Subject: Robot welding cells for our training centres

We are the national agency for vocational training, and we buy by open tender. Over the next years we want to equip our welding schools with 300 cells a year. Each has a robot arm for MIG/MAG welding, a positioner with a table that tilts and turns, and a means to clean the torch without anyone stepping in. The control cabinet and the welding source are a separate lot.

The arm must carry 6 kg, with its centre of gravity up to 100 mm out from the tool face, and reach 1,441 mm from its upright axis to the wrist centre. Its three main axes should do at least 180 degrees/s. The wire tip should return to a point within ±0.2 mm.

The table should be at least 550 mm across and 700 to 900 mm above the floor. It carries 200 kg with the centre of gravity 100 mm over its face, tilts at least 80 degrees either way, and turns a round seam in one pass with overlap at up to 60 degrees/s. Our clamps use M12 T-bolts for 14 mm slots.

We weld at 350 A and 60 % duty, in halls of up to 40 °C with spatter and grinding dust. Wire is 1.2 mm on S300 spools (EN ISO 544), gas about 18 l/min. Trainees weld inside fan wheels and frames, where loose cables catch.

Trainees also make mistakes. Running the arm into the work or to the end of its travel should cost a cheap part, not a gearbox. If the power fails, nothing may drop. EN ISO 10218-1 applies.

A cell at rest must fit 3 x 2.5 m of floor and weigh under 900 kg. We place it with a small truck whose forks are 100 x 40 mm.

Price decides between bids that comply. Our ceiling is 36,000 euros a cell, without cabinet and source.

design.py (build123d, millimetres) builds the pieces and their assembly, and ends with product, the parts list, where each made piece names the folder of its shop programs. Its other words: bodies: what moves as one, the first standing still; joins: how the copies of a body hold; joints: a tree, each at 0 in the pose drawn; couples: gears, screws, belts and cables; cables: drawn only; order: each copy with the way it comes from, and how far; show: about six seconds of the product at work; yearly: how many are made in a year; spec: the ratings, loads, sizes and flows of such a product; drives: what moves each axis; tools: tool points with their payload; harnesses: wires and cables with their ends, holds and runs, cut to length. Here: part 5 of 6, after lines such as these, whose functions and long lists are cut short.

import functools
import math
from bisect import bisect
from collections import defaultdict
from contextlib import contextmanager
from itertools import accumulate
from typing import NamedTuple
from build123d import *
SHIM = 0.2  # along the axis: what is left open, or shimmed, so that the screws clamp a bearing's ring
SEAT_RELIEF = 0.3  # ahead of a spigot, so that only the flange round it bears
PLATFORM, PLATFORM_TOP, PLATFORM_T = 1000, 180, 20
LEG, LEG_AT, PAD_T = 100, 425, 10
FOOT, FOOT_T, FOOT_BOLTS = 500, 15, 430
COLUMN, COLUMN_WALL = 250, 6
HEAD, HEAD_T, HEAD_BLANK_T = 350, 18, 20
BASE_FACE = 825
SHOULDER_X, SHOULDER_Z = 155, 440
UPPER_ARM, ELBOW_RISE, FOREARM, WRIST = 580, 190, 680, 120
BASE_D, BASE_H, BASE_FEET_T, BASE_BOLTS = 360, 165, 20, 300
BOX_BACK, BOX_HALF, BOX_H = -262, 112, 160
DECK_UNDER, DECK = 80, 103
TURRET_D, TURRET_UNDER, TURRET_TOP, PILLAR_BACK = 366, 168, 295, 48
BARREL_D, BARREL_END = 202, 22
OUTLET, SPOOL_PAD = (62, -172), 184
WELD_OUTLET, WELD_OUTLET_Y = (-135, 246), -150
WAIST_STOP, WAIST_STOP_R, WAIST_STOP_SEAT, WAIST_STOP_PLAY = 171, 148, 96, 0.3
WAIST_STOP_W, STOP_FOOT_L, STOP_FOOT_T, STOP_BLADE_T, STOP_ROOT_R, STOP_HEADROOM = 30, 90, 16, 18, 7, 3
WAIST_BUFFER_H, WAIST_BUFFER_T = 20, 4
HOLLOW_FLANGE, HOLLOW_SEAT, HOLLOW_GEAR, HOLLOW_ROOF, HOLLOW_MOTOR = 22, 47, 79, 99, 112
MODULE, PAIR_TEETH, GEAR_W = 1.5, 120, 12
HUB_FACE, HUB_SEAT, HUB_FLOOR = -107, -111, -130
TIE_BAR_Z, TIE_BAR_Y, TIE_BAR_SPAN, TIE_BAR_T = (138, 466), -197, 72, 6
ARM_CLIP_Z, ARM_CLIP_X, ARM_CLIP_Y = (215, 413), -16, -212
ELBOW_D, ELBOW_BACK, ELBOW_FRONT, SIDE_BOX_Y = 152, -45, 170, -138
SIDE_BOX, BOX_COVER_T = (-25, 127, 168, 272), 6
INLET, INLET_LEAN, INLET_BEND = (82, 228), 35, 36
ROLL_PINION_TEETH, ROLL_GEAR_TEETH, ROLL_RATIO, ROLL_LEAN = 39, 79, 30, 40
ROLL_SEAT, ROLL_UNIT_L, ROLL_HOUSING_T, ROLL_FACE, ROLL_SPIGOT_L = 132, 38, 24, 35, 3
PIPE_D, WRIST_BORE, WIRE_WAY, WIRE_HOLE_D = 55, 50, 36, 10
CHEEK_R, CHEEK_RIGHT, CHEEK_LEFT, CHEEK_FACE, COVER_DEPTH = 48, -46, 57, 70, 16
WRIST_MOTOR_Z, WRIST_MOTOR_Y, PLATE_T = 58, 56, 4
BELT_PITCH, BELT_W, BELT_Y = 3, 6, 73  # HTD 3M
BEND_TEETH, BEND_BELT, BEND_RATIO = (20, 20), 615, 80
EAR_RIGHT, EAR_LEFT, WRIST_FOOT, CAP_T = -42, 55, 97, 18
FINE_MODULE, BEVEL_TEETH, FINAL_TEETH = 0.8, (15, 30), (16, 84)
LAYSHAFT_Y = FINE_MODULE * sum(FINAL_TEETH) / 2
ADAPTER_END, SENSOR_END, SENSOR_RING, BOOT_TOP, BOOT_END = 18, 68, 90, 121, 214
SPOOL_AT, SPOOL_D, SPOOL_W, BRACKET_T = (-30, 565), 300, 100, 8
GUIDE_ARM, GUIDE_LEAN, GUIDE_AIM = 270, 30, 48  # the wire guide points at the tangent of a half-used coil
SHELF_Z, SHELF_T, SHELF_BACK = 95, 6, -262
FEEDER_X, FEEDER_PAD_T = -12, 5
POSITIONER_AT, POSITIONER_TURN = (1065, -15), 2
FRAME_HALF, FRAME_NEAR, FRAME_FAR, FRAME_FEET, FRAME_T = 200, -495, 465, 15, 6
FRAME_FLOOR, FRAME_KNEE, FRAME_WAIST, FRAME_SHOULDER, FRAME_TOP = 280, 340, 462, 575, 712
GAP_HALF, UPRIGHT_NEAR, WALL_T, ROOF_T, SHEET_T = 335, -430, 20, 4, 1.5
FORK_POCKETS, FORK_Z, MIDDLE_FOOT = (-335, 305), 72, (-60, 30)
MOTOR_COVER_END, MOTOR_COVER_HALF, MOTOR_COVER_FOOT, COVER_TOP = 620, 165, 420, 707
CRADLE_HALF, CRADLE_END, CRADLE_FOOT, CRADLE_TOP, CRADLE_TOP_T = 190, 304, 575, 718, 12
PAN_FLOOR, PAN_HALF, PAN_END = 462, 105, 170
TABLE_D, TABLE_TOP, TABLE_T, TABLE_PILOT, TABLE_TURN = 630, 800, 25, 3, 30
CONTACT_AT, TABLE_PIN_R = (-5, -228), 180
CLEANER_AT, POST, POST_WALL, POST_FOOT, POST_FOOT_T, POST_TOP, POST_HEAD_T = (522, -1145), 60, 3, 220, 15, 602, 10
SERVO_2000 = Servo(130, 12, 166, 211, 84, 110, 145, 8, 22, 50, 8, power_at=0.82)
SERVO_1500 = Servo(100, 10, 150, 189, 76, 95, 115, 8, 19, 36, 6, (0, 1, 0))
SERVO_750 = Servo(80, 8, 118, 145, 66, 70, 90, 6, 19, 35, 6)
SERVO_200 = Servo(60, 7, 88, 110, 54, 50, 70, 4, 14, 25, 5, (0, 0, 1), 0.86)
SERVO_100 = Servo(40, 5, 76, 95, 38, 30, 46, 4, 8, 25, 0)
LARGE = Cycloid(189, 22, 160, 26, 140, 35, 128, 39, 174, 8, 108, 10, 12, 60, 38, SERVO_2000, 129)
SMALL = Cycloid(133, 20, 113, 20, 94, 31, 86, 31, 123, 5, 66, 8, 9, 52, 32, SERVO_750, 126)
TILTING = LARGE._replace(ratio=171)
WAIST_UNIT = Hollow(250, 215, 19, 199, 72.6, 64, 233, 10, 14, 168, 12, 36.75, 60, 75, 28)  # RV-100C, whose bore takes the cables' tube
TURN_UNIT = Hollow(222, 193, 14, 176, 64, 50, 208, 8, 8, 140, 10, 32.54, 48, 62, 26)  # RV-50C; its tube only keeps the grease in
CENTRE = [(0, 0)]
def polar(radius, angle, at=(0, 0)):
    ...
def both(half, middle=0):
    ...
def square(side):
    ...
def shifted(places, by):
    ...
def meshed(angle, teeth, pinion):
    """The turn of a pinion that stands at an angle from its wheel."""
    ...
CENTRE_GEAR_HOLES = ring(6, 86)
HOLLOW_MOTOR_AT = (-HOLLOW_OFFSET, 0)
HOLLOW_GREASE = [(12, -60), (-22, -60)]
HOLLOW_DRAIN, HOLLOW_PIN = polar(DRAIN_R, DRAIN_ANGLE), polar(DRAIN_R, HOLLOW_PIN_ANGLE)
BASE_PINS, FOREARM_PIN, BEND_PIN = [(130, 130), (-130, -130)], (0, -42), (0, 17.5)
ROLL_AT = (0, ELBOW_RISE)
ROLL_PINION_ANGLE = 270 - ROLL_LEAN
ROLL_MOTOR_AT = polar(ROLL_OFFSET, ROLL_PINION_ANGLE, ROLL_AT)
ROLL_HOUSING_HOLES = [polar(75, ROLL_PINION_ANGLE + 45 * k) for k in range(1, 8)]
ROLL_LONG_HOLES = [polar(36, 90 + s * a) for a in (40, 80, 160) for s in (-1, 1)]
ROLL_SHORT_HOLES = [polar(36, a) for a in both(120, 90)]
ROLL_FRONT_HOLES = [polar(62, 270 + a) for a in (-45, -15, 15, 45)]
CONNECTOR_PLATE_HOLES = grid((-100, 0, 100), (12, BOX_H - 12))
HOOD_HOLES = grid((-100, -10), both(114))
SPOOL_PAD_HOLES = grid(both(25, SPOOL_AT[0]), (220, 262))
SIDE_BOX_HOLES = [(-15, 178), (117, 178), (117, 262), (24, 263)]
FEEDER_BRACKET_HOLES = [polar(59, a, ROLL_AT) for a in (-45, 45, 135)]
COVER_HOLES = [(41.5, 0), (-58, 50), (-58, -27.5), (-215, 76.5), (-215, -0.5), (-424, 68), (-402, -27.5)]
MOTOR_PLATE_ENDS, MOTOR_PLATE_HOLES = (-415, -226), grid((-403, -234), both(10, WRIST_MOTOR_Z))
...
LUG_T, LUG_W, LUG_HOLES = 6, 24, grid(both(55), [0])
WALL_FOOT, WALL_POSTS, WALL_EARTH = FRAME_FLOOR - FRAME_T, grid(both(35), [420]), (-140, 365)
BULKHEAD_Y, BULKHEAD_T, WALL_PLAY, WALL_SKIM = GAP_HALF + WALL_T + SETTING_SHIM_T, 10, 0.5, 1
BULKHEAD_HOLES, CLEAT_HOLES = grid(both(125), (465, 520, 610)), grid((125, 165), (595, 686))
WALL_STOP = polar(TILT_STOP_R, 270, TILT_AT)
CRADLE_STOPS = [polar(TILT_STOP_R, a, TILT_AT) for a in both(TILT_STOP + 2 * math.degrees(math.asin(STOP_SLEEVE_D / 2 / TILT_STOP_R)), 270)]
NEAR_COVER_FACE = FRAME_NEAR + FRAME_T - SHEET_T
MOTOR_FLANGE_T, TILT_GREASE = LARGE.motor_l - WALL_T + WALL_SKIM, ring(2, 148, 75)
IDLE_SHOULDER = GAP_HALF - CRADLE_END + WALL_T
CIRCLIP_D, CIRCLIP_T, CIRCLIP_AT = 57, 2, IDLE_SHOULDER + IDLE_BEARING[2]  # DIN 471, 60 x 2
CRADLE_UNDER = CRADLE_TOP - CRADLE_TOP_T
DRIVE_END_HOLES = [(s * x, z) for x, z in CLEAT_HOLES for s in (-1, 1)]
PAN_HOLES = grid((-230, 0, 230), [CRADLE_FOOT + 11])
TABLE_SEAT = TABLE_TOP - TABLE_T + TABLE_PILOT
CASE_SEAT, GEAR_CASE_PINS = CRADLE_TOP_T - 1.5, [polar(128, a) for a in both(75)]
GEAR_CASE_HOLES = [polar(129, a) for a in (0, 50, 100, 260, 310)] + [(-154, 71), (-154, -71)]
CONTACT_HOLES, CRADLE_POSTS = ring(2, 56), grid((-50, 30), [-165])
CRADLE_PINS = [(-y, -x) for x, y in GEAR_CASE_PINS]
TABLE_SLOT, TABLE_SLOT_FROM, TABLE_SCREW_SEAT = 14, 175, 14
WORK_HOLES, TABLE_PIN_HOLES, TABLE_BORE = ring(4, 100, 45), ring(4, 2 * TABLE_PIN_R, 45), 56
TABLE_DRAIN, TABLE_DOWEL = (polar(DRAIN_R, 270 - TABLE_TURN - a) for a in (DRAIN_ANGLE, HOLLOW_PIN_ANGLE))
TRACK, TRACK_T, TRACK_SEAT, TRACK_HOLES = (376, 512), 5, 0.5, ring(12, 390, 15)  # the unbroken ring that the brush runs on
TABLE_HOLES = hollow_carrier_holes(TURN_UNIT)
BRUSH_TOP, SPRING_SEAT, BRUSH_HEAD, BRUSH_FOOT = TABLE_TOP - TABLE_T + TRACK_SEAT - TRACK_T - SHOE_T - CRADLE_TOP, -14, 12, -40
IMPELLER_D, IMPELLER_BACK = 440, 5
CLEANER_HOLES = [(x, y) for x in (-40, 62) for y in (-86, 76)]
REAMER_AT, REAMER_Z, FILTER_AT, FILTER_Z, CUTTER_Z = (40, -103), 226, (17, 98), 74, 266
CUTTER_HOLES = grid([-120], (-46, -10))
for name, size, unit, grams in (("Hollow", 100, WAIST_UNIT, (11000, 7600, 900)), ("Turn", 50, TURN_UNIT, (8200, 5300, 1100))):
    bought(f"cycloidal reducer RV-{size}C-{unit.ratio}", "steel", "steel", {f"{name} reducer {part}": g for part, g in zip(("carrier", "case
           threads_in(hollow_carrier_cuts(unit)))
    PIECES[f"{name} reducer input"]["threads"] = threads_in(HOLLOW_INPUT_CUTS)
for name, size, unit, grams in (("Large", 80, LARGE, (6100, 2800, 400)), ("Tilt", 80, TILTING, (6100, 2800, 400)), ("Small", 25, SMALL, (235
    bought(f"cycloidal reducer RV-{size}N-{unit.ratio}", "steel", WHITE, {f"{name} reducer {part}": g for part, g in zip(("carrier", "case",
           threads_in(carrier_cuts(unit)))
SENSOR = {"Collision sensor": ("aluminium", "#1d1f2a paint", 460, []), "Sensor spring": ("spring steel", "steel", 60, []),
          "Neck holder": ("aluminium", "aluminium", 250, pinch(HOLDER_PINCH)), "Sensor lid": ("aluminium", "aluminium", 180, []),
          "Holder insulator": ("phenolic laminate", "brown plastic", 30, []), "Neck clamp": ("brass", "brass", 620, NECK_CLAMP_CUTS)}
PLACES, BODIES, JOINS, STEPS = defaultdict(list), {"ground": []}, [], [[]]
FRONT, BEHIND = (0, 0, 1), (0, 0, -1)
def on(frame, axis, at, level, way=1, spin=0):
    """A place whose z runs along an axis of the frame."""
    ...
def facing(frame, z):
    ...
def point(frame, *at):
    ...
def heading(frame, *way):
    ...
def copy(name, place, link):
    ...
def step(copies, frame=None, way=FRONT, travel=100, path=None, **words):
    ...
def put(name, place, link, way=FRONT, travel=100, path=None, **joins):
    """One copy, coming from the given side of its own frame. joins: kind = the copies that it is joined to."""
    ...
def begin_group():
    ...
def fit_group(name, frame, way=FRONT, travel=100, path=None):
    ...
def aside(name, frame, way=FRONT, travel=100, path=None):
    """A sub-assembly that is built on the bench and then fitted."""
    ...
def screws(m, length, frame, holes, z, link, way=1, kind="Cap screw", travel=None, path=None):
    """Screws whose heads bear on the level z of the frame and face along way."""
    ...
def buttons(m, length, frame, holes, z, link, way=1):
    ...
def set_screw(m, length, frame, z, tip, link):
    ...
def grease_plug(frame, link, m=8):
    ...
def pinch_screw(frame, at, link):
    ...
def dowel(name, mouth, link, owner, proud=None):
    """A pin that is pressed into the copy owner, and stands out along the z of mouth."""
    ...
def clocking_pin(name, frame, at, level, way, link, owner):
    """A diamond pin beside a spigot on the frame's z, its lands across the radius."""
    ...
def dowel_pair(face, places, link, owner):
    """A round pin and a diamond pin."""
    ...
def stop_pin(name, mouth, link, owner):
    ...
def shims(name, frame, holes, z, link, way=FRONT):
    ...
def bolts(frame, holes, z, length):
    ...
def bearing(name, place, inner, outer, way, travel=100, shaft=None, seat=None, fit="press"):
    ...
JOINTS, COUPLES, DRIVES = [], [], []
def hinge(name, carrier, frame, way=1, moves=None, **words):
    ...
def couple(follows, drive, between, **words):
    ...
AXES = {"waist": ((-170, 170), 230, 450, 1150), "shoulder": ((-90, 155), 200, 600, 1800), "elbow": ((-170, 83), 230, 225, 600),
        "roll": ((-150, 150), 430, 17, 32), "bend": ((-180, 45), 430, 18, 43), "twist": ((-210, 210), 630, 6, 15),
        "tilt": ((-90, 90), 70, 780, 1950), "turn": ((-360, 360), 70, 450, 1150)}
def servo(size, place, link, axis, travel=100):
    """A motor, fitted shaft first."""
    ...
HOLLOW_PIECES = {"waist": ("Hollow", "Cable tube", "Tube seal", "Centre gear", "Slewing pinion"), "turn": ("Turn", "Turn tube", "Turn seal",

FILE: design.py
def hollow_drive(axis, unit, frame, way, housing, link, output):
    """Seal, hollow reducer, centre gear and motor in their housing."""
    size, tube, seal, wheel, pinion = HOLLOW_PIECES[axis]
    in_mesh = frame * Rot(Z=(unit.pinion_teeth / 4 + unit.gear_teeth / 2 + 0.5) % 1 * 360 / unit.gear_teeth)
    put(seal, facing(frame, HOLLOW_ROOF + 9), link, FRONT, 110, press=housing)
    with aside(f"{axis} reducer", frame, BEHIND, 120):
        case, carrier = copy(f"{size} reducer case", frame, link), copy(f"{size} reducer carrier", frame, output)
        shaft = copy(f"{size} reducer input", in_mesh, f"{axis} gear")
        step([case, carrier, shaft])
        put(tube, frame, output, BEHIND, 120, press=carrier)
        clocking_pin("Carrier dowel", frame, HOLLOW_PIN, 0, -1, output, carrier)
        put(f"{size} O ring", frame * Pos(Z=HOLLOW_SEAT + O_RING_AT), link)
        wheel = put(wheel, in_mesh * Pos(Z=HOLLOW_GEAR), f"{axis} gear")
        screws(5, 20, in_mesh, CENTRE_GEAR_HOLES, HOLLOW_GEAR + GEAR_W, f"{axis} gear")
    screws(unit.case_screw, 40, frame, hollow_case_holes(unit), HOLLOW_FLANGE, link, -1)
    flange = on(frame, "Z", HOLLOW_MOTOR_AT, HOLLOW_MOTOR, -1, -90)
    with aside(f"{axis} motor", frame, FRONT, 130):
        servo("Slewing", flange, link, axis)
        pinion = put(pinion, flange, f"{axis} rotor")
        set_screw(4, 5, flange, SLEWING_PINION_CUTS[0].at[0][1], key_top(SERVO_1500.shaft, SERVO_1500.key), f"{axis} rotor")
    screws(8, 20, flange, motor_holes(SERVO_1500), -SERVO_1500.flange, link, -1)
    for at in HOLLOW_GREASE:
        grease_plug(on(frame, "Z", at, HOLLOW_MOTOR), link)
    hinge(f"{axis} gear", link, frame * Pos(Z=HOLLOW_SEAT), way)
    hinge(f"{axis} rotor", link, flange, -way)
    couple(f"{axis} gear", axis, (shaft, carrier), ratio=-way * unit.ratio, unit=True)
    couple(f"{axis} rotor", f"{axis} gear", (pinion, wheel), ratio=-unit.gear_teeth / unit.pinion_teeth)
    return flange


def cycloid_reducer(axis, size, unit, frame, link, output):
    with aside(f"{axis} reducer", frame, BEHIND, 160):
        case, carrier = copy(f"{size} reducer case", frame, link), copy(f"{size} reducer carrier", frame, output)
        step([case, carrier])
        put("Small O ring" if unit is SMALL else "Large O ring", frame * Pos(Z=O_RING_AT), link)
        clocking_pin("Carrier dowel", frame, carrier_pin(unit), -unit.out, -1, output, carrier)
    screws(unit.case_screw, 30 if unit is SMALL else 35, frame, case_holes(unit), -unit.flange, link, -1, travel=160)
    return carrier


def cycloid_motor(axis, size, unit, frame, link, carrier):
    """The reducer's input gear is keyed and screwed to the motor, whose sockets face along the frame's x."""
    flange = facing(frame, unit.motor_l)
    with aside(f"{axis} motor", frame, FRONT, 260):
        servo(size, flange, link, axis)
        gear = put(carrier.partition("carrier")[0] + "input", frame, f"{axis} rotor", BEHIND)
        screws(6, 50, frame, CENTRE, 8 - unit.out, f"{axis} rotor", -1)
    screws(unit.servo.screw, 16 if unit is SMALL else 25, flange, motor_holes(unit.servo), -unit.servo.flange, link, -1, travel=220)
    hinge(f"{axis} rotor", link, flange, -1)
    couple(f"{axis} rotor", axis, (gear, carrier), ratio=unit.ratio, unit=True)
    return flange


CLIPS = []


def cable_clip(face, link, name="Weld clip", bore=WELD_BUNDLE_D, screw=10):
    CLIPS.append((put(name, face, link), face * Pos(CLIP_REACH, 0, bore / 2 + CLIP_T)))
    buttons(5, screw, face, CENTRE, 2, link)


def weld_socket(panel):
    """Gives the bolt that takes the cable's lug."""
    step([copy(name, panel * Pos(Z=PLATE_T), "ground") for name in ("Weld socket", "Front shell")], panel)
    put("Rear shell", facing(panel, 0), "ground", travel=40)
    put("Weld socket nut", facing(panel, -SHELL_T), "ground", travel=35)
    return screws(10, 16, on(panel, "X", (0, WELD_TERMINAL + PLATE_T), 0), CENTRE, 4, "ground", kind="Bolt")[0]


FLOOR = Location()
ARM = Pos(Z=BASE_FACE)
SHOULDER = ARM * Pos(SHOULDER_X, 0, SHOULDER_Z)
ELBOW = SHOULDER * Pos(Z=UPPER_ARM)
HAND = ELBOW * Pos(FOREARM, 0, ELBOW_RISE)
ROLL = on(ELBOW, "X", ROLL_AT, ELBOW_FRONT)
TWIST = facing(HAND, 0)
FLANGE = TWIST * Pos(Z=WRIST)
NOZZLE = FLANGE * NECK_END
PANEL = on(ARM, "X", (0, 0), BOX_BACK, -1, 180)
FEEDER = ELBOW * Pos(FEEDER_X, 0, SHELF_Z + FEEDER_PAD_T)
FEEDER_SOCKET = on(FEEDER, "X", (0, WIRE_LINE), FEEDER_OUT)
SPOOL = on(ARM, "Y", SPOOL_AT, SPOOL_PAD, 1, 180)
WIRE_GUIDE = SPOOL * Pos(*GUIDE_AT, GUIDE_RISE) * Rot(Z=GUIDE_AIM) * Rot(Y=90)
POSITIONER = Pos(*POSITIONER_AT) * Rot(Z=POSITIONER_TURN)
TABLE = POSITIONER * Pos(Z=TABLE_TOP - TABLE_T) * Rot(Z=TABLE_TURN)
CONTACT = POSITIONER * Pos(*CONTACT_AT, CRADLE_TOP)
ENTRY, RETURN = (on(POSITIONER, "Y", at, FRAME_NEAR, -1) for at in (ENTRY_AT, RETURN_AT))
CLEANER = Pos(*CLEANER_AT, POST_TOP)

# Platform and pedestal. Platform, positioner and cleaner stand by themselves; in service they are anchored through their feet
with aside("platform", FLOOR):
    deck = put("Platform plate", Pos(Z=PLATFORM_TOP - PLATFORM_T), "ground")
    for y in both(COLUMN / 2):
        put("Platform beam", on(FLOOR, "X", (y, PLATFORM_TOP - PLATFORM_T - BEAM[1] / 2), -BEAM_L / 2), "ground", (0, -1, 0), weld=deck)
    for at in square(2 * LEG_AT):
        leg = put("Platform leg", Pos(*at, PAD_T), "ground", BEHIND, 160, weld=deck)
        put("Leg pad", Pos(*at) * Rot(Z=math.copysign(90, at[1])), "ground", BEHIND, weld=leg)
with aside("pedestal", FLOOR):
    column = put("Pedestal column", Pos(Z=PLATFORM_TOP + FOOT_T), "ground")
    put("Pedestal foot", Pos(Z=PLATFORM_TOP), "ground", BEHIND, weld=column)
    put("Pedestal head", Pos(Z=BASE_FACE - HEAD_T), "ground", weld=column)
bolts(FLOOR, square(FOOT_BOLTS), PLATFORM_TOP + FOOT_T, 35)
dowel_pair(ARM, BASE_PINS, "ground", "Pedestal head-1")

# The arm is built and wired on a stand that leaves its base open from below.
begin_group()

# Waist
with aside("waist", ARM):
    WAIST_MOTOR = hollow_drive("waist", WAIST_UNIT, ARM * Pos(Z=DECK), 1, put("Turret", ARM, "turret"), "turret", "ground")
    with aside("base", ARM, BEHIND):
        put("Base", ARM, "ground")
        with aside("waist stop", face := ARM * Pos(*WAIST_STOP_AT, WAIST_STOP_SEAT)):
            blade = put("Waist stop", face, "ground")
            for side in (-1, 1):
                put("Waist buffer", on(face, "Y", (0, WAIST_STOP_H - WAIST_BUFFER_H / 2), side * STOP_BLADE_T / 2, side), "ground", glue=blade)
        screws(10, 30, face, WAIST_STOP_HOLES, STOP_FOOT_T, "ground", travel=70)
        put("Tie post", on(ARM, "Z", BASE_POST, DECK_UNDER - 10, -1), "ground")
        put("Drain O ring", ARM * Pos(*HOLLOW_DRAIN, DECK - O_GROOVE + O_RING / 2), "ground")
        grease_plug(on(ARM, "Y", BASE_DRAIN, BASE_DRAIN_Y), "ground", 12)
        put("Rating plate", face := on(ARM, "Y", RATING_AT, RATING_Y, -1), "ground")
        buttons(3, 6, face, RATING_HOLES, RATING_T, "ground")
    screws(WAIST_UNIT.out_screw, 40, ARM, hollow_carrier_holes(WAIST_UNIT), DECK_UNDER, "ground", -1)
    put("Tube liner", ARM * Pos(Z=DECK), "ground", travel=330, press="Cable tube-1")
    put("Cable bracket", ARM * Pos(Z=DECK + HOLLOW_MOTOR), "turret")
    screws(4, 10, ARM, CABLE_BRACKET_HOLES, DECK + HOLLOW_MOTOR + PLATE_T, "turret")
hinge("waist", "ground", ARM * Pos(Z=DECK + HOLLOW_FLANGE), moves="turret")
put("Harness grommet", on(ARM, "Z", OUTLET, TURRET_TOP), "turret", press="Turret-1")
put("Weld grommet", on(ARM, "Y", WELD_OUTLET, WELD_OUTLET_Y, -1), "turret", press="Turret-1")
put("Stop post", face := ARM * Pos(*STOP_POST_AT, TURRET_TOP), "turret")
screws(10, 40, face, CENTRE, STOP_POST_SEAT, "turret", travel=70)

# Shoulder and upper arm
seat = on(SHOULDER, "Y", (0, 0), HUB_SEAT + LARGE.out)
carrier = cycloid_reducer("shoulder", "Large", LARGE, seat, "turret", "upper arm")
SHOULDER_MOTOR = cycloid_motor("shoulder", "Large", LARGE, seat * Rot(Z=90), "turret", carrier)
grease_plug(on(SHOULDER, "Z", (0, SHOULDER_GREASE_Y), BARREL_D / 2 - 1), "turret")
grease_plug(on(SHOULDER, "X", (SHOULDER_GREASE_Y, 0), BARREL_D / 2 - 1), "turret")
hinge("shoulder", "turret", seat, moves="upper arm")
with aside("upper arm", seat, BEHIND):
    put("Upper arm", SHOULDER, "upper arm")
    for _, at in HUBS:
        put("Carrier O ring", on(SHOULDER, "Y", at, HUB_SEAT - O_GROOVE + O_RING / 2), "upper arm")
    for side in (-1, 1):
        put("Arm buffer", face := on(SHOULDER, "X", (BUFFER_Y, BUFFER_Z), side * BUFFER_X, side), "upper arm")
        screws(5, 16, face, BUFFER_HOLES, 4, "upper arm")
put("Toothed washer", ARM_EARTH := on(SHOULDER, "Y", ARM_EARTH_AT, ARM_EARTH_Y, -1), "upper arm")
BOND_SCREW, = screws(6, 10, ARM_EARTH, CENTRE, TOOTHED_T, "upper arm", travel=60)
put("Shoulder ring", face := on(SHOULDER, "Y", (0, 0), HUB_FLOOR, -1), "upper arm")
screws(10, 40, face, carrier_holes(LARGE), THRUST_T, "upper arm")

# Elbow
seat = on(ELBOW, "Y", (0, 0), HUB_SEAT + SMALL.out)
with aside("elbow", seat):
    put("Elbow housing", ELBOW, "elbow")
    carrier = cycloid_reducer("elbow", "Small", SMALL, seat, "elbow", "upper arm")
    ELBOW_MOTOR = cycloid_motor("elbow", "Elbow", SMALL, seat, "elbow", carrier)
    grease_plug(on(ELBOW, "Z", (0, ELBOW_GREASE_Y), 1.5 - ELBOW_D / 2, -1), "elbow")
    grease_plug(on(ELBOW, "X", (ELBOW_GREASE_Y, 0), 1.5 - ELBOW_D / 2, -1), "elbow")
    grease_plug(on(ELBOW, "Z", ROLL_VENT, ROLL_VENT_Z), "elbow")
    put("Entry grommet", on(ELBOW, "Y", ELBOW_WIRE_HOLE, ELBOW_WIRE_BOSS), "elbow", press="Elbow housing-1")
    put("Entry grommet", on(ELBOW, "Z", ROLL_WIRE_HOLE, SIDE_BOX[2] - 1, -1), "elbow", travel=60, press="Elbow housing-1")
    stop_pin("Elbow stop pin", on(ELBOW, "Y", ELBOW_STOP, HUB_SEAT + SMALL.out, -1), "elbow", "Elbow housing-1")
    put("Arm buffer", face := ELBOW * Location(ELBOW_PAD), "elbow")
    screws(5, 12, face, BUFFER_HOLES, 4, "elbow")
    put("Gear seal", ROLL * Pos(Z=SLEEVE_END), "elbow", press="Elbow housing-1")
put("Elbow ring", face := on(ELBOW, "Y", (0, 0), HUB_FLOOR, -1), "upper arm")
screws(8, 35, face, carrier_holes(SMALL), THRUST_T, "upper arm")
hinge("elbow", "upper arm", seat)
for name, (_, at) in zip(("Shoulder cap", "Elbow cap"), HUBS):
    put("Hub post", face := on(SHOULDER, "Y", at, HUB_FLOOR, -1), "upper arm")
    put(name, face * Pos(Z=HUB_POST_L), "upper arm")
    buttons(5, 8, face, CENTRE, HUB_POST_L + SHEET_T, "upper arm")
for name, z in zip(("lower", "upper"), TIE_BAR_Z):
    with aside(f"{name} tie bar", face := on(SHOULDER, "Y", (0, z), TIE_BAR_Y, -1)):
        put("Tie bar", face, "upper arm")
        cable_clip(on(face, "Z", TIE_BAR_CUTS[0].at[0], 0, -1), "upper arm", "Cable clip", BUNDLE_D, 8)
    buttons(5, 16, face, TIE_BAR_CUTS[1].at, TIE_BAR_T, "upper arm")

# Roll
with aside("forearm", ROLL, travel=260):
    clocking_pin("Dowel", ROLL, FOREARM_PIN, ROLL_SHAFT_NOSE + SEAT_RELIEF, -1, "forearm", put("Forearm", HAND, "forearm"))
    shaft = put("Roll shaft", ROLL, "forearm", BEHIND)
    screws(5, 20, ROLL, ROLL_FRONT_HOLES, ROLL_FACE + 11, "forearm", travel=90)
    with aside("roll bearing", ROLL, BEHIND):
        housing = put("Roll housing", ROLL, "elbow")
        put("Roll seal", facing(ROLL, ROLL_HOUSING_T - 1), "elbow", BEHIND, press=housing)
        put("Roll shim", ROLL * Pos(Z=13), "elbow", BEHIND)
        grease_plug(ROLL * Pos(*ROLL_GREASE, ROLL_LOBE_T), "elbow")
        bearing("Roll", ROLL * Pos(Z=-3), "forearm", "elbow", BEHIND)
    wheel = put("Roll gear", ROLL, "forearm", BEHIND)
    step([copy("Scissor spring", on(ROLL * Rot(Z=a), "Y", (SCISSOR_R, ROLL_GEAR_SPLIT), -SCISSOR_FITTED / 2), "forearm") for a in SCISSOR_ANGLES], ROLL, BEHIND)
    step([copy("Scissor gear", ROLL, "forearm")], ROLL, path=[(0, 0, -100)], turn={"at": point(ROLL), "axis": heading(ROLL, *FRONT), "angle": round(SCISSOR_WIND, 2)})
    put("Scissor pin", ROLL * Pos(*SCISSOR_PIN, ROLL_GEAR_SPLIT - 5), "forearm", BEHIND, press=wheel)
    put("Seal sleeve", ROLL, "forearm", BEHIND)
    screws(5, 70, ROLL, ROLL_LONG_HOLES, SLEEVE_FLOOR, "forearm", -1, travel=90)
    screws(5, 25, ROLL, ROLL_SHORT_HOLES, SLEEVE_FLOOR, "forearm", -1, travel=90)
    pipe = put("Guide pipe", ROLL * Pos(Z=PIPE_BACK - ELBOW_FRONT), "forearm", BEHIND, 220, glue=shaft)
    put("Pipe seal", ROLL * Pos(Z=PIPE_BACK - ELBOW_FRONT + PIPE_LENGTH - PIPE_SEAL_W), "forearm", path=[(0, 0, PIPE_SEAL_W + 3), (0, -100, 0)], glue=pipe)
    put("Pipe clip", ROLL * Pos(Z=PIPE_CLIP_AT - ELBOW_FRONT), "forearm", BEHIND, 200, clamp=pipe)
for at in ROLL_HOUSING_HOLES:
    screws(5, 30, ROLL, [at], ROLL_HOUSING_SEAT, "elbow", path=[(0, 0, 38), (*at, 0)])
hinge("roll", "elbow", ROLL * Pos(Z=5), moves="forearm")
with aside("pipe bush", ROLL, BEHIND):
    put("Pipe bush", bush := ROLL * Pos(Z=ELBOW_BACK - ELBOW_FRONT), "elbow", press="Elbow housing-1")
    put("Tie post", bush * Pos(*BUSH_POST, 12), "elbow")
seat = on(ELBOW, "X", ROLL_MOTOR_AT, ROLL_SEAT)
ROLL_MOTOR = seat * Pos(Z=-ROLL_UNIT_L) * Rot(Z=180)
with aside("roll reducer", seat, BEHIND, 230):
    output = seat * Rot(Z=meshed(ROLL_PINION_ANGLE, ROLL_GEAR_TEETH, ROLL_PINION_TEETH))
    unit = [copy("Roll reducer input", seat * Rot(Z=180), "roll rotor"), copy("Roll reducer output", output, "roll pinion"), copy("Roll reducer case", seat, "elbow")]
    step(unit)
    pinion = put("Roll pinion", output, "roll pinion")
    set_screw(5, 8, output, ROLL_PINION_CUTS[0].at[0][1], key_top(ROLL_OUT_D, ROLL_KEY), "roll pinion")
screws(4, 14, seat, ROLL_UNIT_HOLES, -8, "elbow", -1)
servo("Roll", ROLL_MOTOR, "elbow", "roll", 180)
screws(4, 16, ROLL_MOTOR, motor_holes(SERVO_200), -SERVO_200.flange, "elbow", -1)
hinge("roll pinion", "elbow", seat)
hinge("roll rotor", "elbow", ROLL_MOTOR)
couple("roll pinion", "roll", (pinion, wheel), ratio=-ROLL_GEAR_TEETH / ROLL_PINION_TEETH)
couple("roll rotor", "roll pinion", unit[:2], ratio=-ROLL_RATIO, unit=True)

# Wrist
ear, trunnion, layshaft = on(HAND, "Y", (0, 0), EAR_RIGHT, -1), on(HAND, "Y", (0, 0), EAR_LEFT), TWIST * Pos(Y=-LAYSHAFT_Y)
put("Wrist body", HAND, "wrist", (1, 0, 0), 120)
with aside("bend reducer", ear):
    unit = [copy(f"Bend reducer {part}", ear, link) for part, link in (("input", "bend input"), ("output", "wrist"), ("case", "forearm"))]
    step(unit)
    clocking_pin("Dowel", ear, BEND_PIN, 0, -1, "wrist", unit[1])
    bend_wheel = put("Bend pulley", face := on(HAND, "Y", (0, 0), -BELT_Y, -1), "bend input")
    set_screw(3, 4, face, HUB_SCREW_Z, 3.5, "bend input")
screws(3, 16, ear, BEND_CASE_HOLES, BEND_SEAT + BEND_CASE_T, "forearm")
screws(4, 20, ear, BEND_OUT_HOLES, EAR_RIGHT - EAR_INNER, "wrist", -1)
put("Ear plug", on(HAND, "Y", (0, 0), WRIST_BORE / 2), "wrist", glue="Wrist body-1")
shims("Cartridge shim", layshaft, CARTRIDGE_HOLES, CARTRIDGE_SEAT - SHIM, "wrist")
with aside("layshaft", TWIST):
    pinion = put("Layshaft", layshaft * Rot(Z=LAY_TURN), "layshaft")
    rings = bearing("Layshaft", layshaft * Pos(Z=LAY_FOOT - LAY_BEARING_W), "layshaft", "wrist", BEHIND, shaft=pinion)
    cartridge = put("Layshaft cartridge", layshaft, "wrist", BEHIND, press=rings[1])
    bearing("Layshaft", layshaft * Pos(Z=LAY_TOP), "layshaft", "wrist", BEHIND, shaft=pinion, seat=cartridge)
    bevel_wheel = put("Bevel wheel", layshaft, "layshaft", BEHIND, press=pinion)
    put("Bevel pin", on(layshaft * Rot(Z=LAY_TURN), "X", (0, LAY_PIN_Z), -LAY_PIN_L / 2), "layshaft", press=[pinion, bevel_wheel])
buttons(3, 10, layshaft, CARTRIDGE_HOLES, LAY_FOOT, "wrist")
with aside("trunnion", trunnion):
    hub, apex = put("Wrist trunnion", trunnion, "wrist"), on(HAND, "Y", (0, 0), LAYSHAFT_Y, 1, 90)
    bearing("Cheek", trunnion * Pos(Z=5), "wrist", "forearm", BEHIND, shaft=hub)
    with aside("bevel pinion", trunnion, BEHIND):
        bevel_pinion = put("Bevel pinion", apex, "twist pulley")
        put("Pinion shim", trunnion * Pos(Z=PINION_BEARINGS[0] - SHIM), "twist pulley")
        bearing("Pinion", trunnion * Pos(Z=PINION_BEARINGS[0]), "twist pulley", "wrist", FRONT, shaft=bevel_pinion, seat=hub)
    bearing("Pinion", trunnion * Pos(Z=PINION_BEARINGS[1]), "twist pulley", "wrist", FRONT, shaft=bevel_pinion, seat=hub)  # a sleeve presses on both rings
screws(4, 16, trunnion, TRUNNION_HOLES, 9, "wrist")
twist_wheel = put("Twist pulley", face := apex * Pos(Z=BELT_Y - LAYSHAFT_Y), "twist pulley")
set_screw(3, 20, face, WHEEL_SCREW_Z, 3.5, "twist pulley")
with aside("tool flange", TWIST):
    hub = put("Tool flange", TWIST, "flange")
    clocking_pin("Dowel", FLANGE, TOOL_PIN[0], 0, 1, "flange", hub)
    bearing("Flange", TWIST * Pos(Z=WRIST_FOOT - 2), "flange", "wrist", BEHIND, shaft=hub)
    wheel = put("Ring gear", TWIST, "flange", BEHIND, press=hub)
    put("Felt ring", TWIST * Pos(Z=LAY_FOOT), "flange", BEHIND)
put("Flange shim", TWIST * Pos(Z=FLANGE_BEARING_Z[1]), "wrist")
cap = put("Wrist cap", face := TWIST * Pos(Z=WRIST_FOOT) * Rot(Z=180), "wrist")
screws(4, 25, face, WRIST_CAP_HOLES, CAP_T, "wrist")
put("Flange seal", facing(face, CAP_SEAT + 5), "wrist", BEHIND, press=cap)
put("Gear lid", face := on(HAND, "Y", (0, GEAR_LID_Z), EAR_LEFT), "wrist")
buttons(3, 14, face, GEAR_LID_CUTS[0].at, GEAR_LID_T, "wrist")
for side in (-1, 1):
    grease_plug(on(HAND, "X", (LAYSHAFT_Y, 0), side * EAR_HALF, side), "wrist")
BEND_MOTOR, TWIST_MOTOR = on(HAND, "Y", BEND_MOTOR_AT, -WRIST_MOTOR_Y, -1, 180), on(HAND, "Y", TWIST_MOTOR_AT, WRIST_MOTOR_Y, 1, 180)
for axis, side, flange, name, driven, follows in (("bend", -1, BEND_MOTOR, "Bend pulley", bend_wheel, "bend input"),
                                                  ("twist", 1, TWIST_MOTOR, "Twist motor pulley", twist_wheel, "twist pulley")):
    cheek_side = on(HAND, "Y", (0, 0), 0, -1)
    with aside(f"{axis} motor", flange, travel=130):
        put("Motor plate", cheek_side * Pos(Z=-side * (WRIST_MOTOR_Y + PLATE_T / 2) - PLATE_T / 2), "forearm")
        servo("Wrist", flange, "forearm", axis)
        screws(4, 10, flange, motor_holes(SERVO_100), -SERVO_100.flange, "forearm", -1)
        driver = put(name, face := flange * Pos(Z=BELT_Y - WRIST_MOTOR_Y), f"{axis} rotor")
        set_screw(3, 4, face, HUB_SCREW_Z, 3.5, f"{axis} rotor")
    screws(4, 12, cheek_side, MOTOR_PLATE_HOLES, -side * (WRIST_MOTOR_Y + PLATE_T), "forearm", -side)
    loop = copy(f"{axis.title()} belt", cheek_side * Pos(Z=-side * (BELT_Y + BELT_W / 2) - BELT_W / 2), "forearm")
    step([loop], in_place="wound")
    hinge(f"{axis} rotor", "forearm", flange, side)
    couple(f"{axis} rotor", follows, (driver, driven), belt=loop)
for name, side in (("Right cover", -1), ("Left cover", 1)):
    put(name, HAND * Pos(Y=side * CHEEK_FACE), "forearm", (0, side, 0))
    screws(4, 16, cheek_side, COVER_HOLES, -side * (CHEEK_FACE + COVER_SEAT), "forearm", -side)
hinge("bend", "forearm", on(HAND, "Y", (0, 0), 0), moves="wrist")
hinge("bend input", "forearm", ear * Pos(Z=BEND_SEAT + BEND_CASE_T), -1)
hinge("twist", "wrist", TWIST * Pos(Z=WRIST_FOOT), moves="flange")
hinge("layshaft", "wrist", layshaft * Pos(Z=LAY_TOP))
hinge("twist pulley", "wrist", trunnion * Pos(Z=7))
couple("bend input", "bend", unit[:2], ratio=-BEND_RATIO, unit=True)
couple("layshaft", "twist", (pinion, wheel), ratio=-FINAL_TEETH[1] / FINAL_TEETH[0])
couple("twist pulley", "layshaft", (bevel_pinion, bevel_wheel), ratio=-BEVEL_TEETH[1] / BEVEL_TEETH[0])

# Torch
put("Torch flange", FLANGE, "flange")
screws(4, 16, FLANGE, TOOL_HOLES, 10, "flange")
step([copy(name, FLANGE * Pos(Z=SENSOR_FLOOR) if name == "Sensor spring" else FLANGE, "flange") for name in SENSOR], FLANGE)
screws(4, 80, FLANGE, SENSOR_HOLES, SENSOR_RING, "flange")
pinch_screw(FLANGE, HOLDER_PINCH, "flange")
JOINS += [["Neck holder-1", "Holder insulator-1", "clamp"], ["Neck clamp-1", "Holder insulator-1", "press"]]
with aside("neck", FLANGE):
    with aside("brazed neck", FLANGE):  # silver-brazed with a flame
        neck = put("Torch neck", FLANGE, "flange")
        shank = put("Neck shank", FLANGE, "flange", BEHIND, solder=neck)
    step([copy("Neck sleeve", FLANGE, "flange")], along=neck)
    dowel("Shank pin", on(FLANGE, "X", (0, SHANK_PIN_Z), -PLUG_D / 2, -1), "flange", shank, 2.5)
    put("Neck O ring", FLANGE * Pos(Z=sum(NECK_GROOVE) / 2), "flange", BEHIND)
pinch_screw(FLANGE, NECK_PINCH, "flange")
JOINS += [["Neck clamp-1", shank, "clamp"], ["Neck sleeve-1", neck, "press"]]  # the sleeve is shrunk on
put("Tip holder", NOZZLE, "flange")
put("Contact tip", NOZZLE * Pos(Z=HOLDER_END), "flange")
put("Nozzle insulator", NOZZLE, "flange")
put("Gas nozzle", NOZZLE, "flange")

# Clips of the welding cable
cable_clip(on(ARM, "Y", TURRET_CLIP, TURRET_CLIP_Y, -1, -60), "turret")
for at in ARM_CLIP_HOLES:
    cable_clip(on(SHOULDER, "Y", at, ARM_CLIP_Y, -1, 180), "upper arm")
cable_clip(on(ELBOW, "Z", ELBOW_CLIP, ELBOW_CLIP_Z, 1, 210), "elbow")

# Wire feeder and spool
put("Feeder bracket", ELBOW * Pos(Z=SHELF_Z - SHELF_T), "elbow", (-1, 0, 0))
screws(6, 16, on(ELBOW, "X", (0, 0), 0), FEEDER_BRACKET_HOLES, ELBOW_BACK - SHELF_T, "elbow", -1)
buttons(5, 16, bush, [BUSH_SCREW], -SHELF_T, "elbow", -1)
put("Feeder pad", FEEDER * Pos(Z=-FEEDER_PAD_T), "elbow", travel=180)
with aside("feeder", FEEDER, travel=180):
    put("Feeder", FEEDER, "elbow")
    step([copy(name, FEEDER_SOCKET, "elbow") for name in ("Feeder socket", "Feeder socket shell")], FEEDER_SOCKET)
    step([copy("Feeder motor", FEEDER, "elbow"), copy("Feed roll", FEEDER, "feed")], FEEDER, (0, 1, 0))
    screws(6, 25, on(FEEDER, "Y", (0, 0), 8, -1), FEED_MOTOR_HOLES, 0, "elbow")
    put("Feeder knob", FEEDER * Pos(*FEEDER_KNOB_AT, FEEDER_TOP), "elbow")
    put("Conduit guard", FEEDER_GUARD := on(FEEDER, "X", (0, WIRE_LINE), FEEDER_IN + GUARD_GRIP, -1), "elbow", press="Feeder-1")
shims("Collar bush", FEEDER, FEEDER_HOLES, FEEDER_FOOT_T, "elbow")
screws(6, 30, FEEDER, FEEDER_HOLES, FEEDER_FOOT_T + BUSH_COLLAR, "elbow")
step([copy("Lock nut", on(FEEDER, "Z", at, -FEEDER_PAD_T - SHELF_T, -1), "elbow") for at in FEEDER_HOLES], FEEDER, BEHIND, 20)
FEEDER_BOLT, = screws(10, 12, FEEDER, [FEEDER_STUD], FEEDER_TOP, "elbow", kind="Bolt")
# The torch cable goes in through the open fork, one plug to each side, so it is changed with feeder and torch in place.
for name, face, link, travel, socket, frame, at in (("feeder", FEEDER_SOCKET * Pos(Z=SOCKET_FLOOR), "elbow", 850, "Feeder socket-1", FEEDER_SOCKET, SOCKET_PINCH),
                                                    ("torch", facing(FLANGE, PLUG_SEAT), "flange", 340, "Neck clamp-1", FLANGE, PLUG_PINCH)):
    with aside(f"{name} plug", face, travel=travel):
        put("Torch plug", face, link, clamp=socket)
        put("Neck O ring", face * Pos(Z=PLUG_GROOVE - NECK_RING[1] / 2), link, BEHIND)
    pinch_screw(frame, at, link)
put("Sensor cap", FLANGE, "flange", tuple(SENSOR_PORT.z_dir), press="Collision sensor-1")
put("Terminal cap", FEEDER * Pos(*FEEDER_STUD, FEEDER_TOP) * Rot(Z=LUG_ANGLE), "elbow", press=FEEDER_BOLT)
step([copy("Boot", FLANGE, "flange")], along=neck)
JOINS.append(["Boot-1", "Neck holder-1", "press"])  # stretched on
hinge("feed", "elbow", on(FEEDER, "Y", FEED_ROLL_AT, 22))
DRIVES.append({"joint": "feed", "by": ["Feeder motor-1", "Feed roll-1"], "rated": 3.5, "peak": 7, "speed": 1100})
with aside("spool holder", SPOOL):
    put("Spool bracket", SPOOL, "turret")
    step([copy("Spool spindle", SPOOL, "turret"), copy("Spool hub", SPOOL, "spool")], SPOOL)
    screws(6, 20, SPOOL, SPINDLE_HOLES, 0, "turret", -1)
    put("Conduit socket", WIRE_GUIDE, "turret")
    put("Conduit nut", facing(WIRE_GUIDE, -BRACKET_T), "turret", travel=30)
    put("Conduit guard", SPOOL_GUARD := WIRE_GUIDE * Pos(Z=6), "turret", press="Conduit socket-1")
screws(8, 20, on(ARM, "Y", (0, 0), SPOOL_PAD, -1), SPOOL_PAD_HOLES, -BRACKET_T, "turret", -1)
with aside("spool", SPOOL, travel=130):
    put("Spool", SPOOL * Pos(Z=SPOOL_FROM), "spool")
    step([copy("Wire coil", SPOOL * Pos(Z=SPOOL_FROM + 4), "spool")], in_place="wound")
    JOINS.append(["Wire coil-1", "Spool-1", "linked"])
put("Spool nut", SPOOL * Pos(Z=SPOOL_FROM + SPOOL_W), "spool")
put("Spool cover", SPOOL * Pos(Z=SPINDLE_END - SPOOL_COVER_DEPTH) * Rot(Z=WINDOW_ANGLE), "turret", travel=130)
put("Cover knob", SPOOL * Pos(Z=SPINDLE_END + SPOOL_COVER_WALL), "turret")
hinge("spool", "turret", SPOOL * Pos(Z=SPOOL_FROM), holds_by=["Spool spindle-1", "Spool hub-1"])

# What closes over the harnesses
with aside("connector panel", PANEL):
    put("Connector plate", PANEL, "ground")
    for name, size in (("Power socket", POWER), ("Encoder socket", SIGNAL)):
        put(name, face := PANEL * Pos(*size.at, PLATE_T), "ground")
        buttons(4, 8, face, size.holes, HOUSING_FLANGE, "ground")
    SUPPLY_BOLT = weld_socket(PANEL * Pos(*WELD_SOCKET_AT))
    put("Earth stud", PANEL * Pos(*EARTH_AT, PLATE_T), "ground")
    put("Toothed washer", on(PANEL, "Z", EARTH_AT, 0, -1), "ground")
    for z in (0, NUT_H + RING_LUG_T):  # the lug lies between two nuts
        put("Nut", on(PANEL, "Z", EARTH_AT, -TOOTHED_T - z, -1), "ground")
    put("Gas port", PANEL * Pos(*GAS_PORT_AT, PLATE_T), "ground")
    put("Gas port nut", on(PANEL, "Z", GAS_PORT_AT, 0, -1), "ground")
    for at in shifted(BOARD_HOLES, BOARD_AT):
        put("Board post", on(PANEL, "Z", at, 0, -1), "ground")
    put("Encoder board", on(PANEL, "Z", BOARD_AT, -BOARD_POST_L, -1, 180), "ground")
    buttons(3, 6, PANEL, shifted(BOARD_HOLES, BOARD_AT), -BOARD_POST_L - BOARD_T, "ground", -1)
buttons(5, 12, PANEL, CONNECTOR_PLATE_HOLES, PLATE_T, "ground")
put("Cell hatch", face := PANEL * Pos(*HATCH_AT, PLATE_T), "ground")
buttons(4, 8, face, HATCH_HOLES, PLATE_T, "ground")
put("Hood", face := ARM * Pos(Z=TURRET_TOP), "turret", travel=130)
screws(5, 16, face, HOOD_HOLES, HOOD_EAR, "turret")
with aside("box cover", lid := on(ELBOW, "Y", (0, 0), SIDE_BOX_Y, -1)):
    put("Box cover", lid, "elbow")
    put("Conduit elbow", CONDUIT_END := lid * Pos(*INLET, BOX_COVER_T) * Rot(Z=INLET_ANGLE), "elbow")
    buttons(4, 10, lid, INLET_HOLES, BOX_COVER_T + 4, "elbow")
buttons(4, 12, lid, SIDE_BOX_HOLES, BOX_COVER_T, "elbow")
put("Base floor", face := ARM * Pos(Z=FLOOR_SEAT - FLOOR_T), "ground", BEHIND)
buttons(5, 10, face, FLOOR_HOLES, 0, "ground", -1)
fit_group("arm", ARM)
bolts(ARM, square(BASE_BOLTS), BASE_FEET_T, 40)


# Positioner: frame, cradle, tilt drive, table drive, covers
def wall_at(y):
    return on(POSITIONER, "Y", (0, 0), y, -1)


with aside("positioner frame", FLOOR):
    left = put("Frame side", on(POSITIONER, "X", (0, 0), -FRAME_HALF), "ground")
    between = [put("Frame floor", POSITIONER * Pos(Z=WALL_FOOT), "ground", (1, 0, 0), 420, weld=left)]
    between += [put("Fork tube", on(POSITIONER, "X", (y, FORK_Z), -INSIDE_HALF), "ground", travel=420, weld=left) for y in FORK_POCKETS]
    between += [put(name, wall_at(y), "ground", (1, 0, 0), 420, weld=left) for name, y in (
        ("Bulkhead", BULKHEAD_Y + BULKHEAD_T), ("Idle wall", -GAP_HALF), ("Far wall", FRAME_FAR), ("Near wall", UPRIGHT_NEAR + FRAME_T), ("End panel", FRAME_NEAR + FRAME_T))]
    right = put("Frame side", on(POSITIONER, "X", (0, 0), INSIDE_HALF), "ground", weld=between)
    put("Near roof", facing(POSITIONER * Pos(Y=(UPRIGHT_NEAR - GAP_HALF) / 2), FRAME_TOP), "ground", BEHIND, weld=["Idle wall-1", "Near wall-1"])
    put("Far roof", facing(POSITIONER * Pos(Y=(FRAME_FAR + GAP_HALF) / 2), FRAME_TOP), "ground", BEHIND, weld=["Bulkhead-1", "Far wall-1"])
    for spin, side, x, y in ((0, right, 1, FRAME_FAR), (90, left, -1, FRAME_FAR), (180, left, -1, FRAME_NEAR), (270, right, 1, FRAME_NEAR)):
        put("Frame foot", POSITIONER * Pos(x * INSIDE_HALF, y - math.copysign(FRAME_T, y)) * Rot(Z=spin), "ground", BEHIND, weld=side)
    LUGS = [on(POSITIONER, "Z", (0, y), z - way * (SHEET_T + LUG_T), way) for y, z, way in (
        (UPRIGHT_NEAR - LUG_W / 2, COVER_TOP, 1), (FRAME_FAR + LUG_W / 2, COVER_TOP, 1), (FRAME_FAR + LUG_W / 2, MOTOR_COVER_FOOT, -1))]
    for face, wall, way in zip(LUGS, ("Near wall-1", "Far wall-1", "Far wall-1"), (-1, 1, -1)):
        put("Lug", face, "ground", (0, way, 0), weld=wall)
shims("Setting shim", wall_at(BULKHEAD_Y), BULKHEAD_HOLES, 0, "ground")
with aside("drive wall", face := wall_at(GAP_HALF + WALL_T), path=[(0, 0, 60), (0, 460, 0)]):
    stop_pin("Tilt stop pin", face * Pos(*WALL_STOP, WALL_T), "ground", put("Drive wall", face, "ground"))
screws(10, 20, wall_at(BULKHEAD_Y), BULKHEAD_HOLES, -BULKHEAD_T, "ground", -1, travel=130)

seat, idle = on(POSITIONER, "Y", TILT_AT, GAP_HALF + WALL_SKIM), on(POSITIONER, "Y", TILT_AT, WALL_T - CRADLE_END, -1)
carrier = cycloid_reducer("tilt", "Tilt", TILTING, seat, "ground", "cradle")
put("Motor flange", face := facing(seat, LARGE.motor_l), "ground", path=[(0, 0, -40), (0, -35, 0), (0, 0, -120)])
screws(8, 55, face, MOTOR_FLANGE_HOLES, 0, "ground", -1)
for at in TILT_GREASE:
    grease_plug(on(face, "Z", at, 0, -1), "ground")
TILT_MOTOR = cycloid_motor("tilt", "Large", TILTING, seat * Rot(Z=90), "ground", carrier)
with aside("cradle", POSITIONER, path=[(0, -16, 0), (0, 0, 220)]):
    cleat_y = CRADLE_END - WALL_T - SETTING_SHIM_T
    drive_end, idle_end, cleats = (on(POSITIONER, "Y", (0, 0), y, 1, 180) for y in (CRADLE_END - WALL_T, -CRADLE_END, cleat_y - BULKHEAD_T))
    with aside("welded cradle", POSITIONER):
        top = put("Cradle top", POSITIONER * Pos(Z=CRADLE_UNDER), "cradle")
        far = put("Cradle idle end", idle_end, "cradle", (0, -1, 0), weld=top)
        near = [put("Cradle cleat", face, "cradle", (0, -1, 0), weld=top) for face in (wall_at(cleat_y), cleats)]
        CRADLE_SIDES = [on(POSITIONER * Rot(Z=spin), "X", (0, 0), CRADLE_HALF - FRAME_T) for spin in (0, 180)]
        for face, cleat in zip(CRADLE_SIDES, near):
            put("Cradle side", face, "cradle", weld=[top, far, cleat])
    shims("Setting shim", cleats, DRIVE_END_HOLES, BULKHEAD_T, "cradle")
    lid = put("Cradle drive end", drive_end, "cradle")
    screws(10, 20, cleats, DRIVE_END_HOLES, 0, "cradle", -1, path=[(0, 0, -40), (0, -200, 0)])
    for at in CRADLE_STOPS:
        stop_pin("Tilt stop pin", drive_end * Pos(*at, WALL_T), "cradle", lid)
    put("Carrier O ring", seat * Pos(Z=O_RING / 2 - O_GROOVE - LARGE.out), "cradle")
through_top = [(0, 0, WALL_T - CRADLE_END - 35), (0, 200, 0)]
screws(10, 30, on(POSITIONER, "Y", TILT_AT, CRADLE_END - WALL_T, -1), carrier_holes(LARGE), 0, "cradle", path=[(0, 0, CRADLE_END), (0, 200, 0)])
hub = put("Idle trunnion", idle, "cradle", path=through_top)
screws(8, 30, idle, IDLE_TRUNNION_HOLES, -12, "cradle", -1, path=through_top)
put("Idle housing", face := on(POSITIONER, "Y", TILT_AT, -GAP_HALF - WALL_T, -1), "ground", travel=160)
bearing("Idle", idle * Pos(Z=IDLE_SHOULDER), "cradle", "ground", FRONT, 160, shaft=hub)
put("Circlip", idle * Pos(Z=CIRCLIP_AT), "cradle", travel=160, snap=hub)
step([copy("Setting washer", face * Pos(*at, 10), "ground") for at in IDLE_HOUSING_HOLES], face)
screws(8, 25, face, IDLE_HOUSING_HOLES, 10 + SETTING_WASHER_T, "ground")
put("Toothed washer", FRAME_EARTH := on(POSITIONER, "Y", WALL_EARTH, -GAP_HALF - WALL_T, -1), "ground", travel=160)
EARTH_SCREW, = screws(6, 10, FRAME_EARTH, CENTRE, TOOTHED_T, "ground", travel=160)
for at in WALL_POSTS:
    put("Tie post", on(POSITIONER, "Y", at, -GAP_HALF - WALL_T, -1, 90), "ground")
for at in CRADLE_POSTS:
    put("Tie post", on(POSITIONER, "Z", at, CRADLE_UNDER, -1, 90), "cradle", travel=200)
hinge("tilt", "ground", seat, moves="cradle")
dowel_pair(POSITIONER * Pos(Z=CRADLE_UNDER + CASE_SEAT), CRADLE_PINS, "cradle", top)
with aside("table drive", face := on(POSITIONER, "Z", (0, 0), TABLE_SEAT, -1, 90), BEHIND, 260):
    TURN_MOTOR = hollow_drive("turn", TURN_UNIT, face, -1, put("Gear case", face, "cradle"), "cradle", "table")
screws(10, 25, face, GEAR_CASE_HOLES, HOLLOW_SEAT, "cradle", -1)
put("Contact holder", CONTACT, "cradle")
screws(5, 16, CONTACT, CONTACT_HOLES, 8, "cradle")
put("Contact spring", CONTACT * Pos(Z=SPRING_SEAT), "cradle")
put("Contact brush", CONTACT, "cradle")
put("Contact shoe", CONTACT * Pos(Z=BRUSH_TOP), "cradle")
BRUSH_BOLT, = screws(10, 12, CONTACT, CENTRE, BRUSH_FOOT, "cradle", -1, "Bolt", 220)
with aside("table", TABLE):
    put("Table", TABLE, "table")
    put("Contact ring", face := TABLE * Pos(Z=TRACK_SEAT - TRACK_T), "table", BEHIND)
    buttons(5, 12, face, TRACK_HOLES, 0, "table", -1)
    put("Drain O ring", TABLE * Pos(*TABLE_DRAIN, TABLE_PILOT + O_GROOVE - O_RING / 2), "table", BEHIND)
    grease_plug(TABLE * Pos(*TABLE_DRAIN, TABLE_T), "table", 12)
screws(TURN_UNIT.out_screw, 25, TABLE, TABLE_HOLES, TABLE_SCREW_SEAT, "table")
hinge("turn", "cradle", TABLE * Pos(Z=-HOLLOW_FLANGE), moves="table")
with aside("return plate", RETURN):
    put("Return plate", RETURN, "ground")
    RETURN_BOLT = weld_socket(RETURN)
buttons(5, 10, RETURN, RETURN_HOLES, PLATE_T, "ground")
with aside("entry plate", ENTRY):
    lid = put("Entry plate", ENTRY, "ground")
    put("Cable gland", ENTRY * Pos(*ENTRY_GLANDS[0], PLATE_T), "ground")
    put("Gland nut", on(ENTRY, "Z", ENTRY_GLANDS[0], 0, -1), "ground")
buttons(5, 10, ENTRY, ENTRY_HOLES, PLATE_T, "ground")
put("Entry grommet", ENTRY * Pos(*ENTRY_GLANDS[1], PLATE_T), "ground", press=lid)
put("Cradle pan", POSITIONER * Pos(Z=PAN_FLOOR), "cradle", path=[(0, 0, -140), (420, 0, 0)])
for face in CRADLE_SIDES:
    buttons(5, 8, face, PAN_HOLES, FRAME_T + SHEET_T, "cradle")
with aside("near cover", POSITIONER, path=[(0, 0, 45), (0, -100, 0)]):
    lid = put("Near cover", on(POSITIONER, "Y", (0, 0), NEAR_COVER_FACE, 1, 180), "ground")
    put("Cover tongue", wall_at(FRAME_NEAR + 2 * FRAME_T), "ground", BEHIND, weld=lid)
buttons(5, 12, wall_at(FRAME_NEAR), TONGUE_HOLES, 0, "ground")
put("Far cover", wall_at(MOTOR_COVER_END), "ground", BEHIND, 170)
for face in LUGS:
    buttons(5, 8, face, LUG_HOLES, LUG_T + SHEET_T, "ground")
put("Impeller", TABLE * Pos(Z=TABLE_T), "table")
screws(10, 20, TABLE, WORK_HOLES, TABLE_T + IMPELLER_BACK, "table", kind="Bolt")

# Torch cleaner
with aside("cleaner", FLOOR):
    column = put("Post", Pos(*CLEANER_AT, POST_FOOT_T), "ground")
    put("Post foot", Pos(*CLEANER_AT), "ground", BEHIND, weld=column)
    put("Post head", CLEANER * Pos(Z=-POST_HEAD_T), "ground", weld=column)
    put("Cleaner", CLEANER, "ground")
    screws(10, 20, CLEANER, CLEANER_HOLES, -POST_HEAD_T, "ground", -1, "Bolt")
    put("Cleaner reamer", CLEANER * Pos(*REAMER_AT, REAMER_Z), "ground")
    put("Cleaner filter", CLEANER * Pos(*FILTER_AT, FILTER_Z), "ground", BEHIND, 120)
    put("Cleaner cutter", CLEANER * Pos(Z=CUTTER_Z), "ground")
    screws(5, 25, CLEANER, CUTTER_HOLES, CUTTER_Z + 14, "ground")

for joint in JOINTS:
    if joint["name"] in AXES:
        joint["range"] = list(AXES[joint["name"]][0])


def placed(name, piece):
    return [place * piece for place in PLACES[name]]


# ---------------------------------------------------------------- wiring
# Rails, all from the control cabinet and the welding source, which stand apart:
#   3 x 220 V from one servo drive an axis, through the power socket (arm) or the entry plate (positioner); rated amps as in MOTOR_AMPS
#   24 V, 0.3 to 0.9 A from one brake output an axis; the cabinet's stop circuit drops the drives' contactor and all brakes
#   5 V, 0.5 A through the encoder socket and the encoder board to six absolute encoders, each with an RS-485 pair; 3.6 V from the board's cell;
#     three twisted pairs an encoder, whose screen runs through every plug to the earthed connector plate and the cabinet
#   24 V, 3.5 A for the wire feed motor and 0.3 A for the gas valve, each in a cable of its own
#   the collision sensor's loop to the stop circuit: power socket, inline plug at the feeder, torch cable with its two flying leads, sensor
#   earth: power socket, stud on the connector plate, upper arm; every other link is earthed by the motors that it carries
#   welding current, 350 A at 60 % duty: base socket, feeder, torch cable, arc, table, brush, return socket
# Peak amps a phase and the power socket's contacts: waist 19 and shoulder 27 on 40 A, elbow 11 and roll 3 on 16 A, wrist 2.5 and wire feed 7 on 10 A.
# The four large motors have M23 plugs of 28 A.
# Fuses, the mains switch and the fence with its door switch belong to the cabinet's side.

MOTOR_AMPS = {1: (7.5, 0.8), 2: (9, 0.9), 3: (4.2, 0.4), 4: (1.6, 0.3), 5: (1, 0.3), 6: (1, 0.3), 7: (9, 0.9), 8: (7.5, 0.8)}  # a phase, the brake
MOTOR_MM2 = {1: 1.5, 2: 1.5, 3: 0.5, 4: 0.34, 5: 0.25, 6: 0.25, 7: 1.5, 8: 1.5}  # 600 V, in a PUR sheath that bears spatter; of the class that flexes on 5 diameters
MOTOR_PINS = {"U": "red", "V": "white", "W": "black", "PE": "green-yellow", "BRAKE": "orange", "RETURN": "grey"}
ENCODER_COLOURS, WELD_AMPS = ("screen", "red", "black", "orange", "brown", "blue", "violet"), round(350 * math.sqrt(0.6))


def encoder_nets(axis):
    return "SCREEN", "+5V", "GND", "VBAT", "GND", f"D{axis}+", f"D{axis}-"


ENCODER_LINK = ["+5V", *(net for axis in range(1, 7) for net in encoder_nets(axis)[-2:]), "GND", "SCREEN"]


# The power socket's six modules: poles 1-4 and 5-8 of 40 A, 9-16 of 16 A, and of 10 A 17-28 (wrist), 29-40 (brakes) and 41-52 (feeder); 53 is earth.
POWER_MODULES, FEEDER_POLE, EARTH_POLE = (4, 4, 8, 12, 12, 12), 41, 53


def power_poles(axis):
    return [*range(4 * axis - 3, 4 * axis + 1), 27 + 2 * axis, 28 + 2 * axis]


def six_poles(k=0):
    return range(6 * k + 1, 6 * k + 7)


def motor_cores(axis, here, there):
    phase, brake = MOTOR_AMPS[axis]
    return [[f"{net}{axis}", str(a), str(b), colour, amps] for (net, colour), a, b, amps in zip(MOTOR_PINS.items(), here, there, (phase, phase, phase, 0, brake, brake))]


def motor_cable(axis, start, here, end=None, there=six_poles()):
    return {"kind": f"6x{MOTOR_MM2[axis]} robot cable", "from": start, "to": end or f"m{axis}", "cores": motor_cores(axis, here, there)}


def encoder_cable(axis, start, end, first=0, last=0):
    cores = [[net, str(first + k), str(last + k), colour, 0.08 * (k > 1)] for k, (net, colour) in enumerate(zip(encoder_nets(axis), ENCODER_COLOURS), 1)]
    return {"kind": "3x2x0.08 screened robot cable", "d": 3.5, "from": start, "to": end, "cores": cores}


def end(piece, by, frame, at, out, **words):
    ways = {word: heading(frame, *words.pop(word)) for word in ("row", "exit") if word in words}
    return {**({"on": piece} if piece else {}), "by": by, "at": point(frame, *at), "out": heading(frame, *out), **ways, **words}


def hold(frame, at, along, **words):
    return {**words, "at": point(frame, *at), "along": heading(frame, *along)}


def via(frame, *places):
    return [point(frame, *at) for at in places]


def motor_ends(axis, motor, frame, size, exits=(None, None), only="me", **words):
    """Power (m) and encoder (e) plugs: sealed round ones, but for the two motors that are shut in the forearm."""
    plugs = ("Micro-Fit 2x3", "JST GH 7") if size is SERVO_100 else ("M23 6" if size.frame > 90 else "M12 power 6", "M12 8")
    return {f"{kind}{axis}": end(motor, plug, frame, mouth, out, row=out.cross(Vector(way or (Z if out.X else X))), fitted_in_place=True, keyed=MARKED,
                                 **({"exit": way} if way else {}), **words)
            for kind, plug, (_, mouth, out), way in zip("me", plugs, servo_sockets(size), exits) if kind in only}


def braided(*way):
    return {"via": list(way), "cover": "braid"}


def sleeved(*way):
    return {"via": list(way), "cover": "sleeve"}


def waist_coil(z, rise, length):
    """Once round on the base's floor and then up the axis, on the side rise, so that over 0.8 m of cable shares the waist's twist."""
    coil = [(*polar(r, a), z) for r, a in ((132, 110), (126, 65), (116, 20), (105, -25), (92, -70), (78, -115), (60, -160))]
    return "base", length, *via(ARM, *coil, (*polar(32, 150), z + 14), (*rise, 85), (*rise, 215)), "waist"


def coil_tie(beside, z):
    return hold(ARM, (*polar(beside, COIL_START + 90, BASE_POST), z), (*polar(1, COIL_START), 0), tie="Tie post-1")


def socket_back(name, size, poles):
    """poles: where each lies on the insert."""
    middle = [sum(c) / len(poles) for c in zip(*poles.values())]
    face = PANEL * Pos(*size.at, PLATE_T - 8)
    return end(f"{name} socket-1", "solder", face, (*middle, 0), BEHIND, pins={str(n): point(face, *at) for n, at in poles.items()})


def power_socket(*poles):
    places = [(6.5 * (k % 4 - 1.5), 14.6 * (m - 2.5) + 4 * (k // 4 - (count / 4 - 1) / 2)) for m, count in enumerate(POWER_MODULES) for k in range(count)] + [(0, -50)]
    return socket_back("Power", POWER, {n: places[n - 1] for n in poles})


def clip(k):
    name, eye = CLIPS[k]
    return hold(eye, (0, 0, 0), (0, 1, 0), by=name)


X, Y, Z, DOWN, MARKED = (1, 0, 0), (0, 1, 0), (0, 0, 1), (0, 0, -1), "numbered sleeve"
COIL_START, OVER_TUBE, IN_GUTTER, BRACKET_LEAN = 50, 302, GUTTER_FLOOR + 2.5, (0, *polar(1, 180 - CABLE_BRACKET_ANGLE))
POWER_INLINE, ENCODER_INLINE = ((46, y, SIDE_BOX[3] - 9.5) for y in (-104, -72))

ARM_HARNESS = {
    "name": "Arm", "after": "Gas nozzle-1",
    "ends": {"power": power_socket(*(n for k in range(1, 7) for n in power_poles(k)), EARTH_POLE),
             "earth": end("Earth stud-1", "ring M6", PANEL, (*EARTH_AT, -TOOTHED_T - NUT_H), (0, -1, 0), row=BEHIND),
             "bond": end(BOND_SCREW, "ring M6", ARM_EARTH, (0, 0, TOOTHED_T), Y, row=Z),
             **{f"b{k}": {"board": "Encoder board-1", "ref": f"J{k + 1}", "keyed": MARKED} for k in range(1, 7)},
             **motor_ends(1, "Slewing motor-1", WAIST_MOTOR, SERVO_1500, (DOWN, Y)), **motor_ends(2, "Large motor-1", SHOULDER_MOTOR, SERVO_2000, ((0, *polar(1, 120)), None)),
             **motor_ends(3, "Elbow motor-1", ELBOW_MOTOR, SERVO_750, ((0, *polar(1, -45)), Y)),
             **motor_ends(4, "Roll motor-1", ROLL_MOTOR, SERVO_200, (None, Z)),
             "wrist": end("Elbow housing-1", "Micro-Fit 2x6", ELBOW, POWER_INLINE, X, row=Y, mates="Forearm.arm", fitted_in_place=True),
             "signal": end("Elbow housing-1", "Micro-Fit 2x7", ELBOW, ENCODER_INLINE, X, row=Y, mates="Wrist encoders.arm", fitted_in_place=True)},
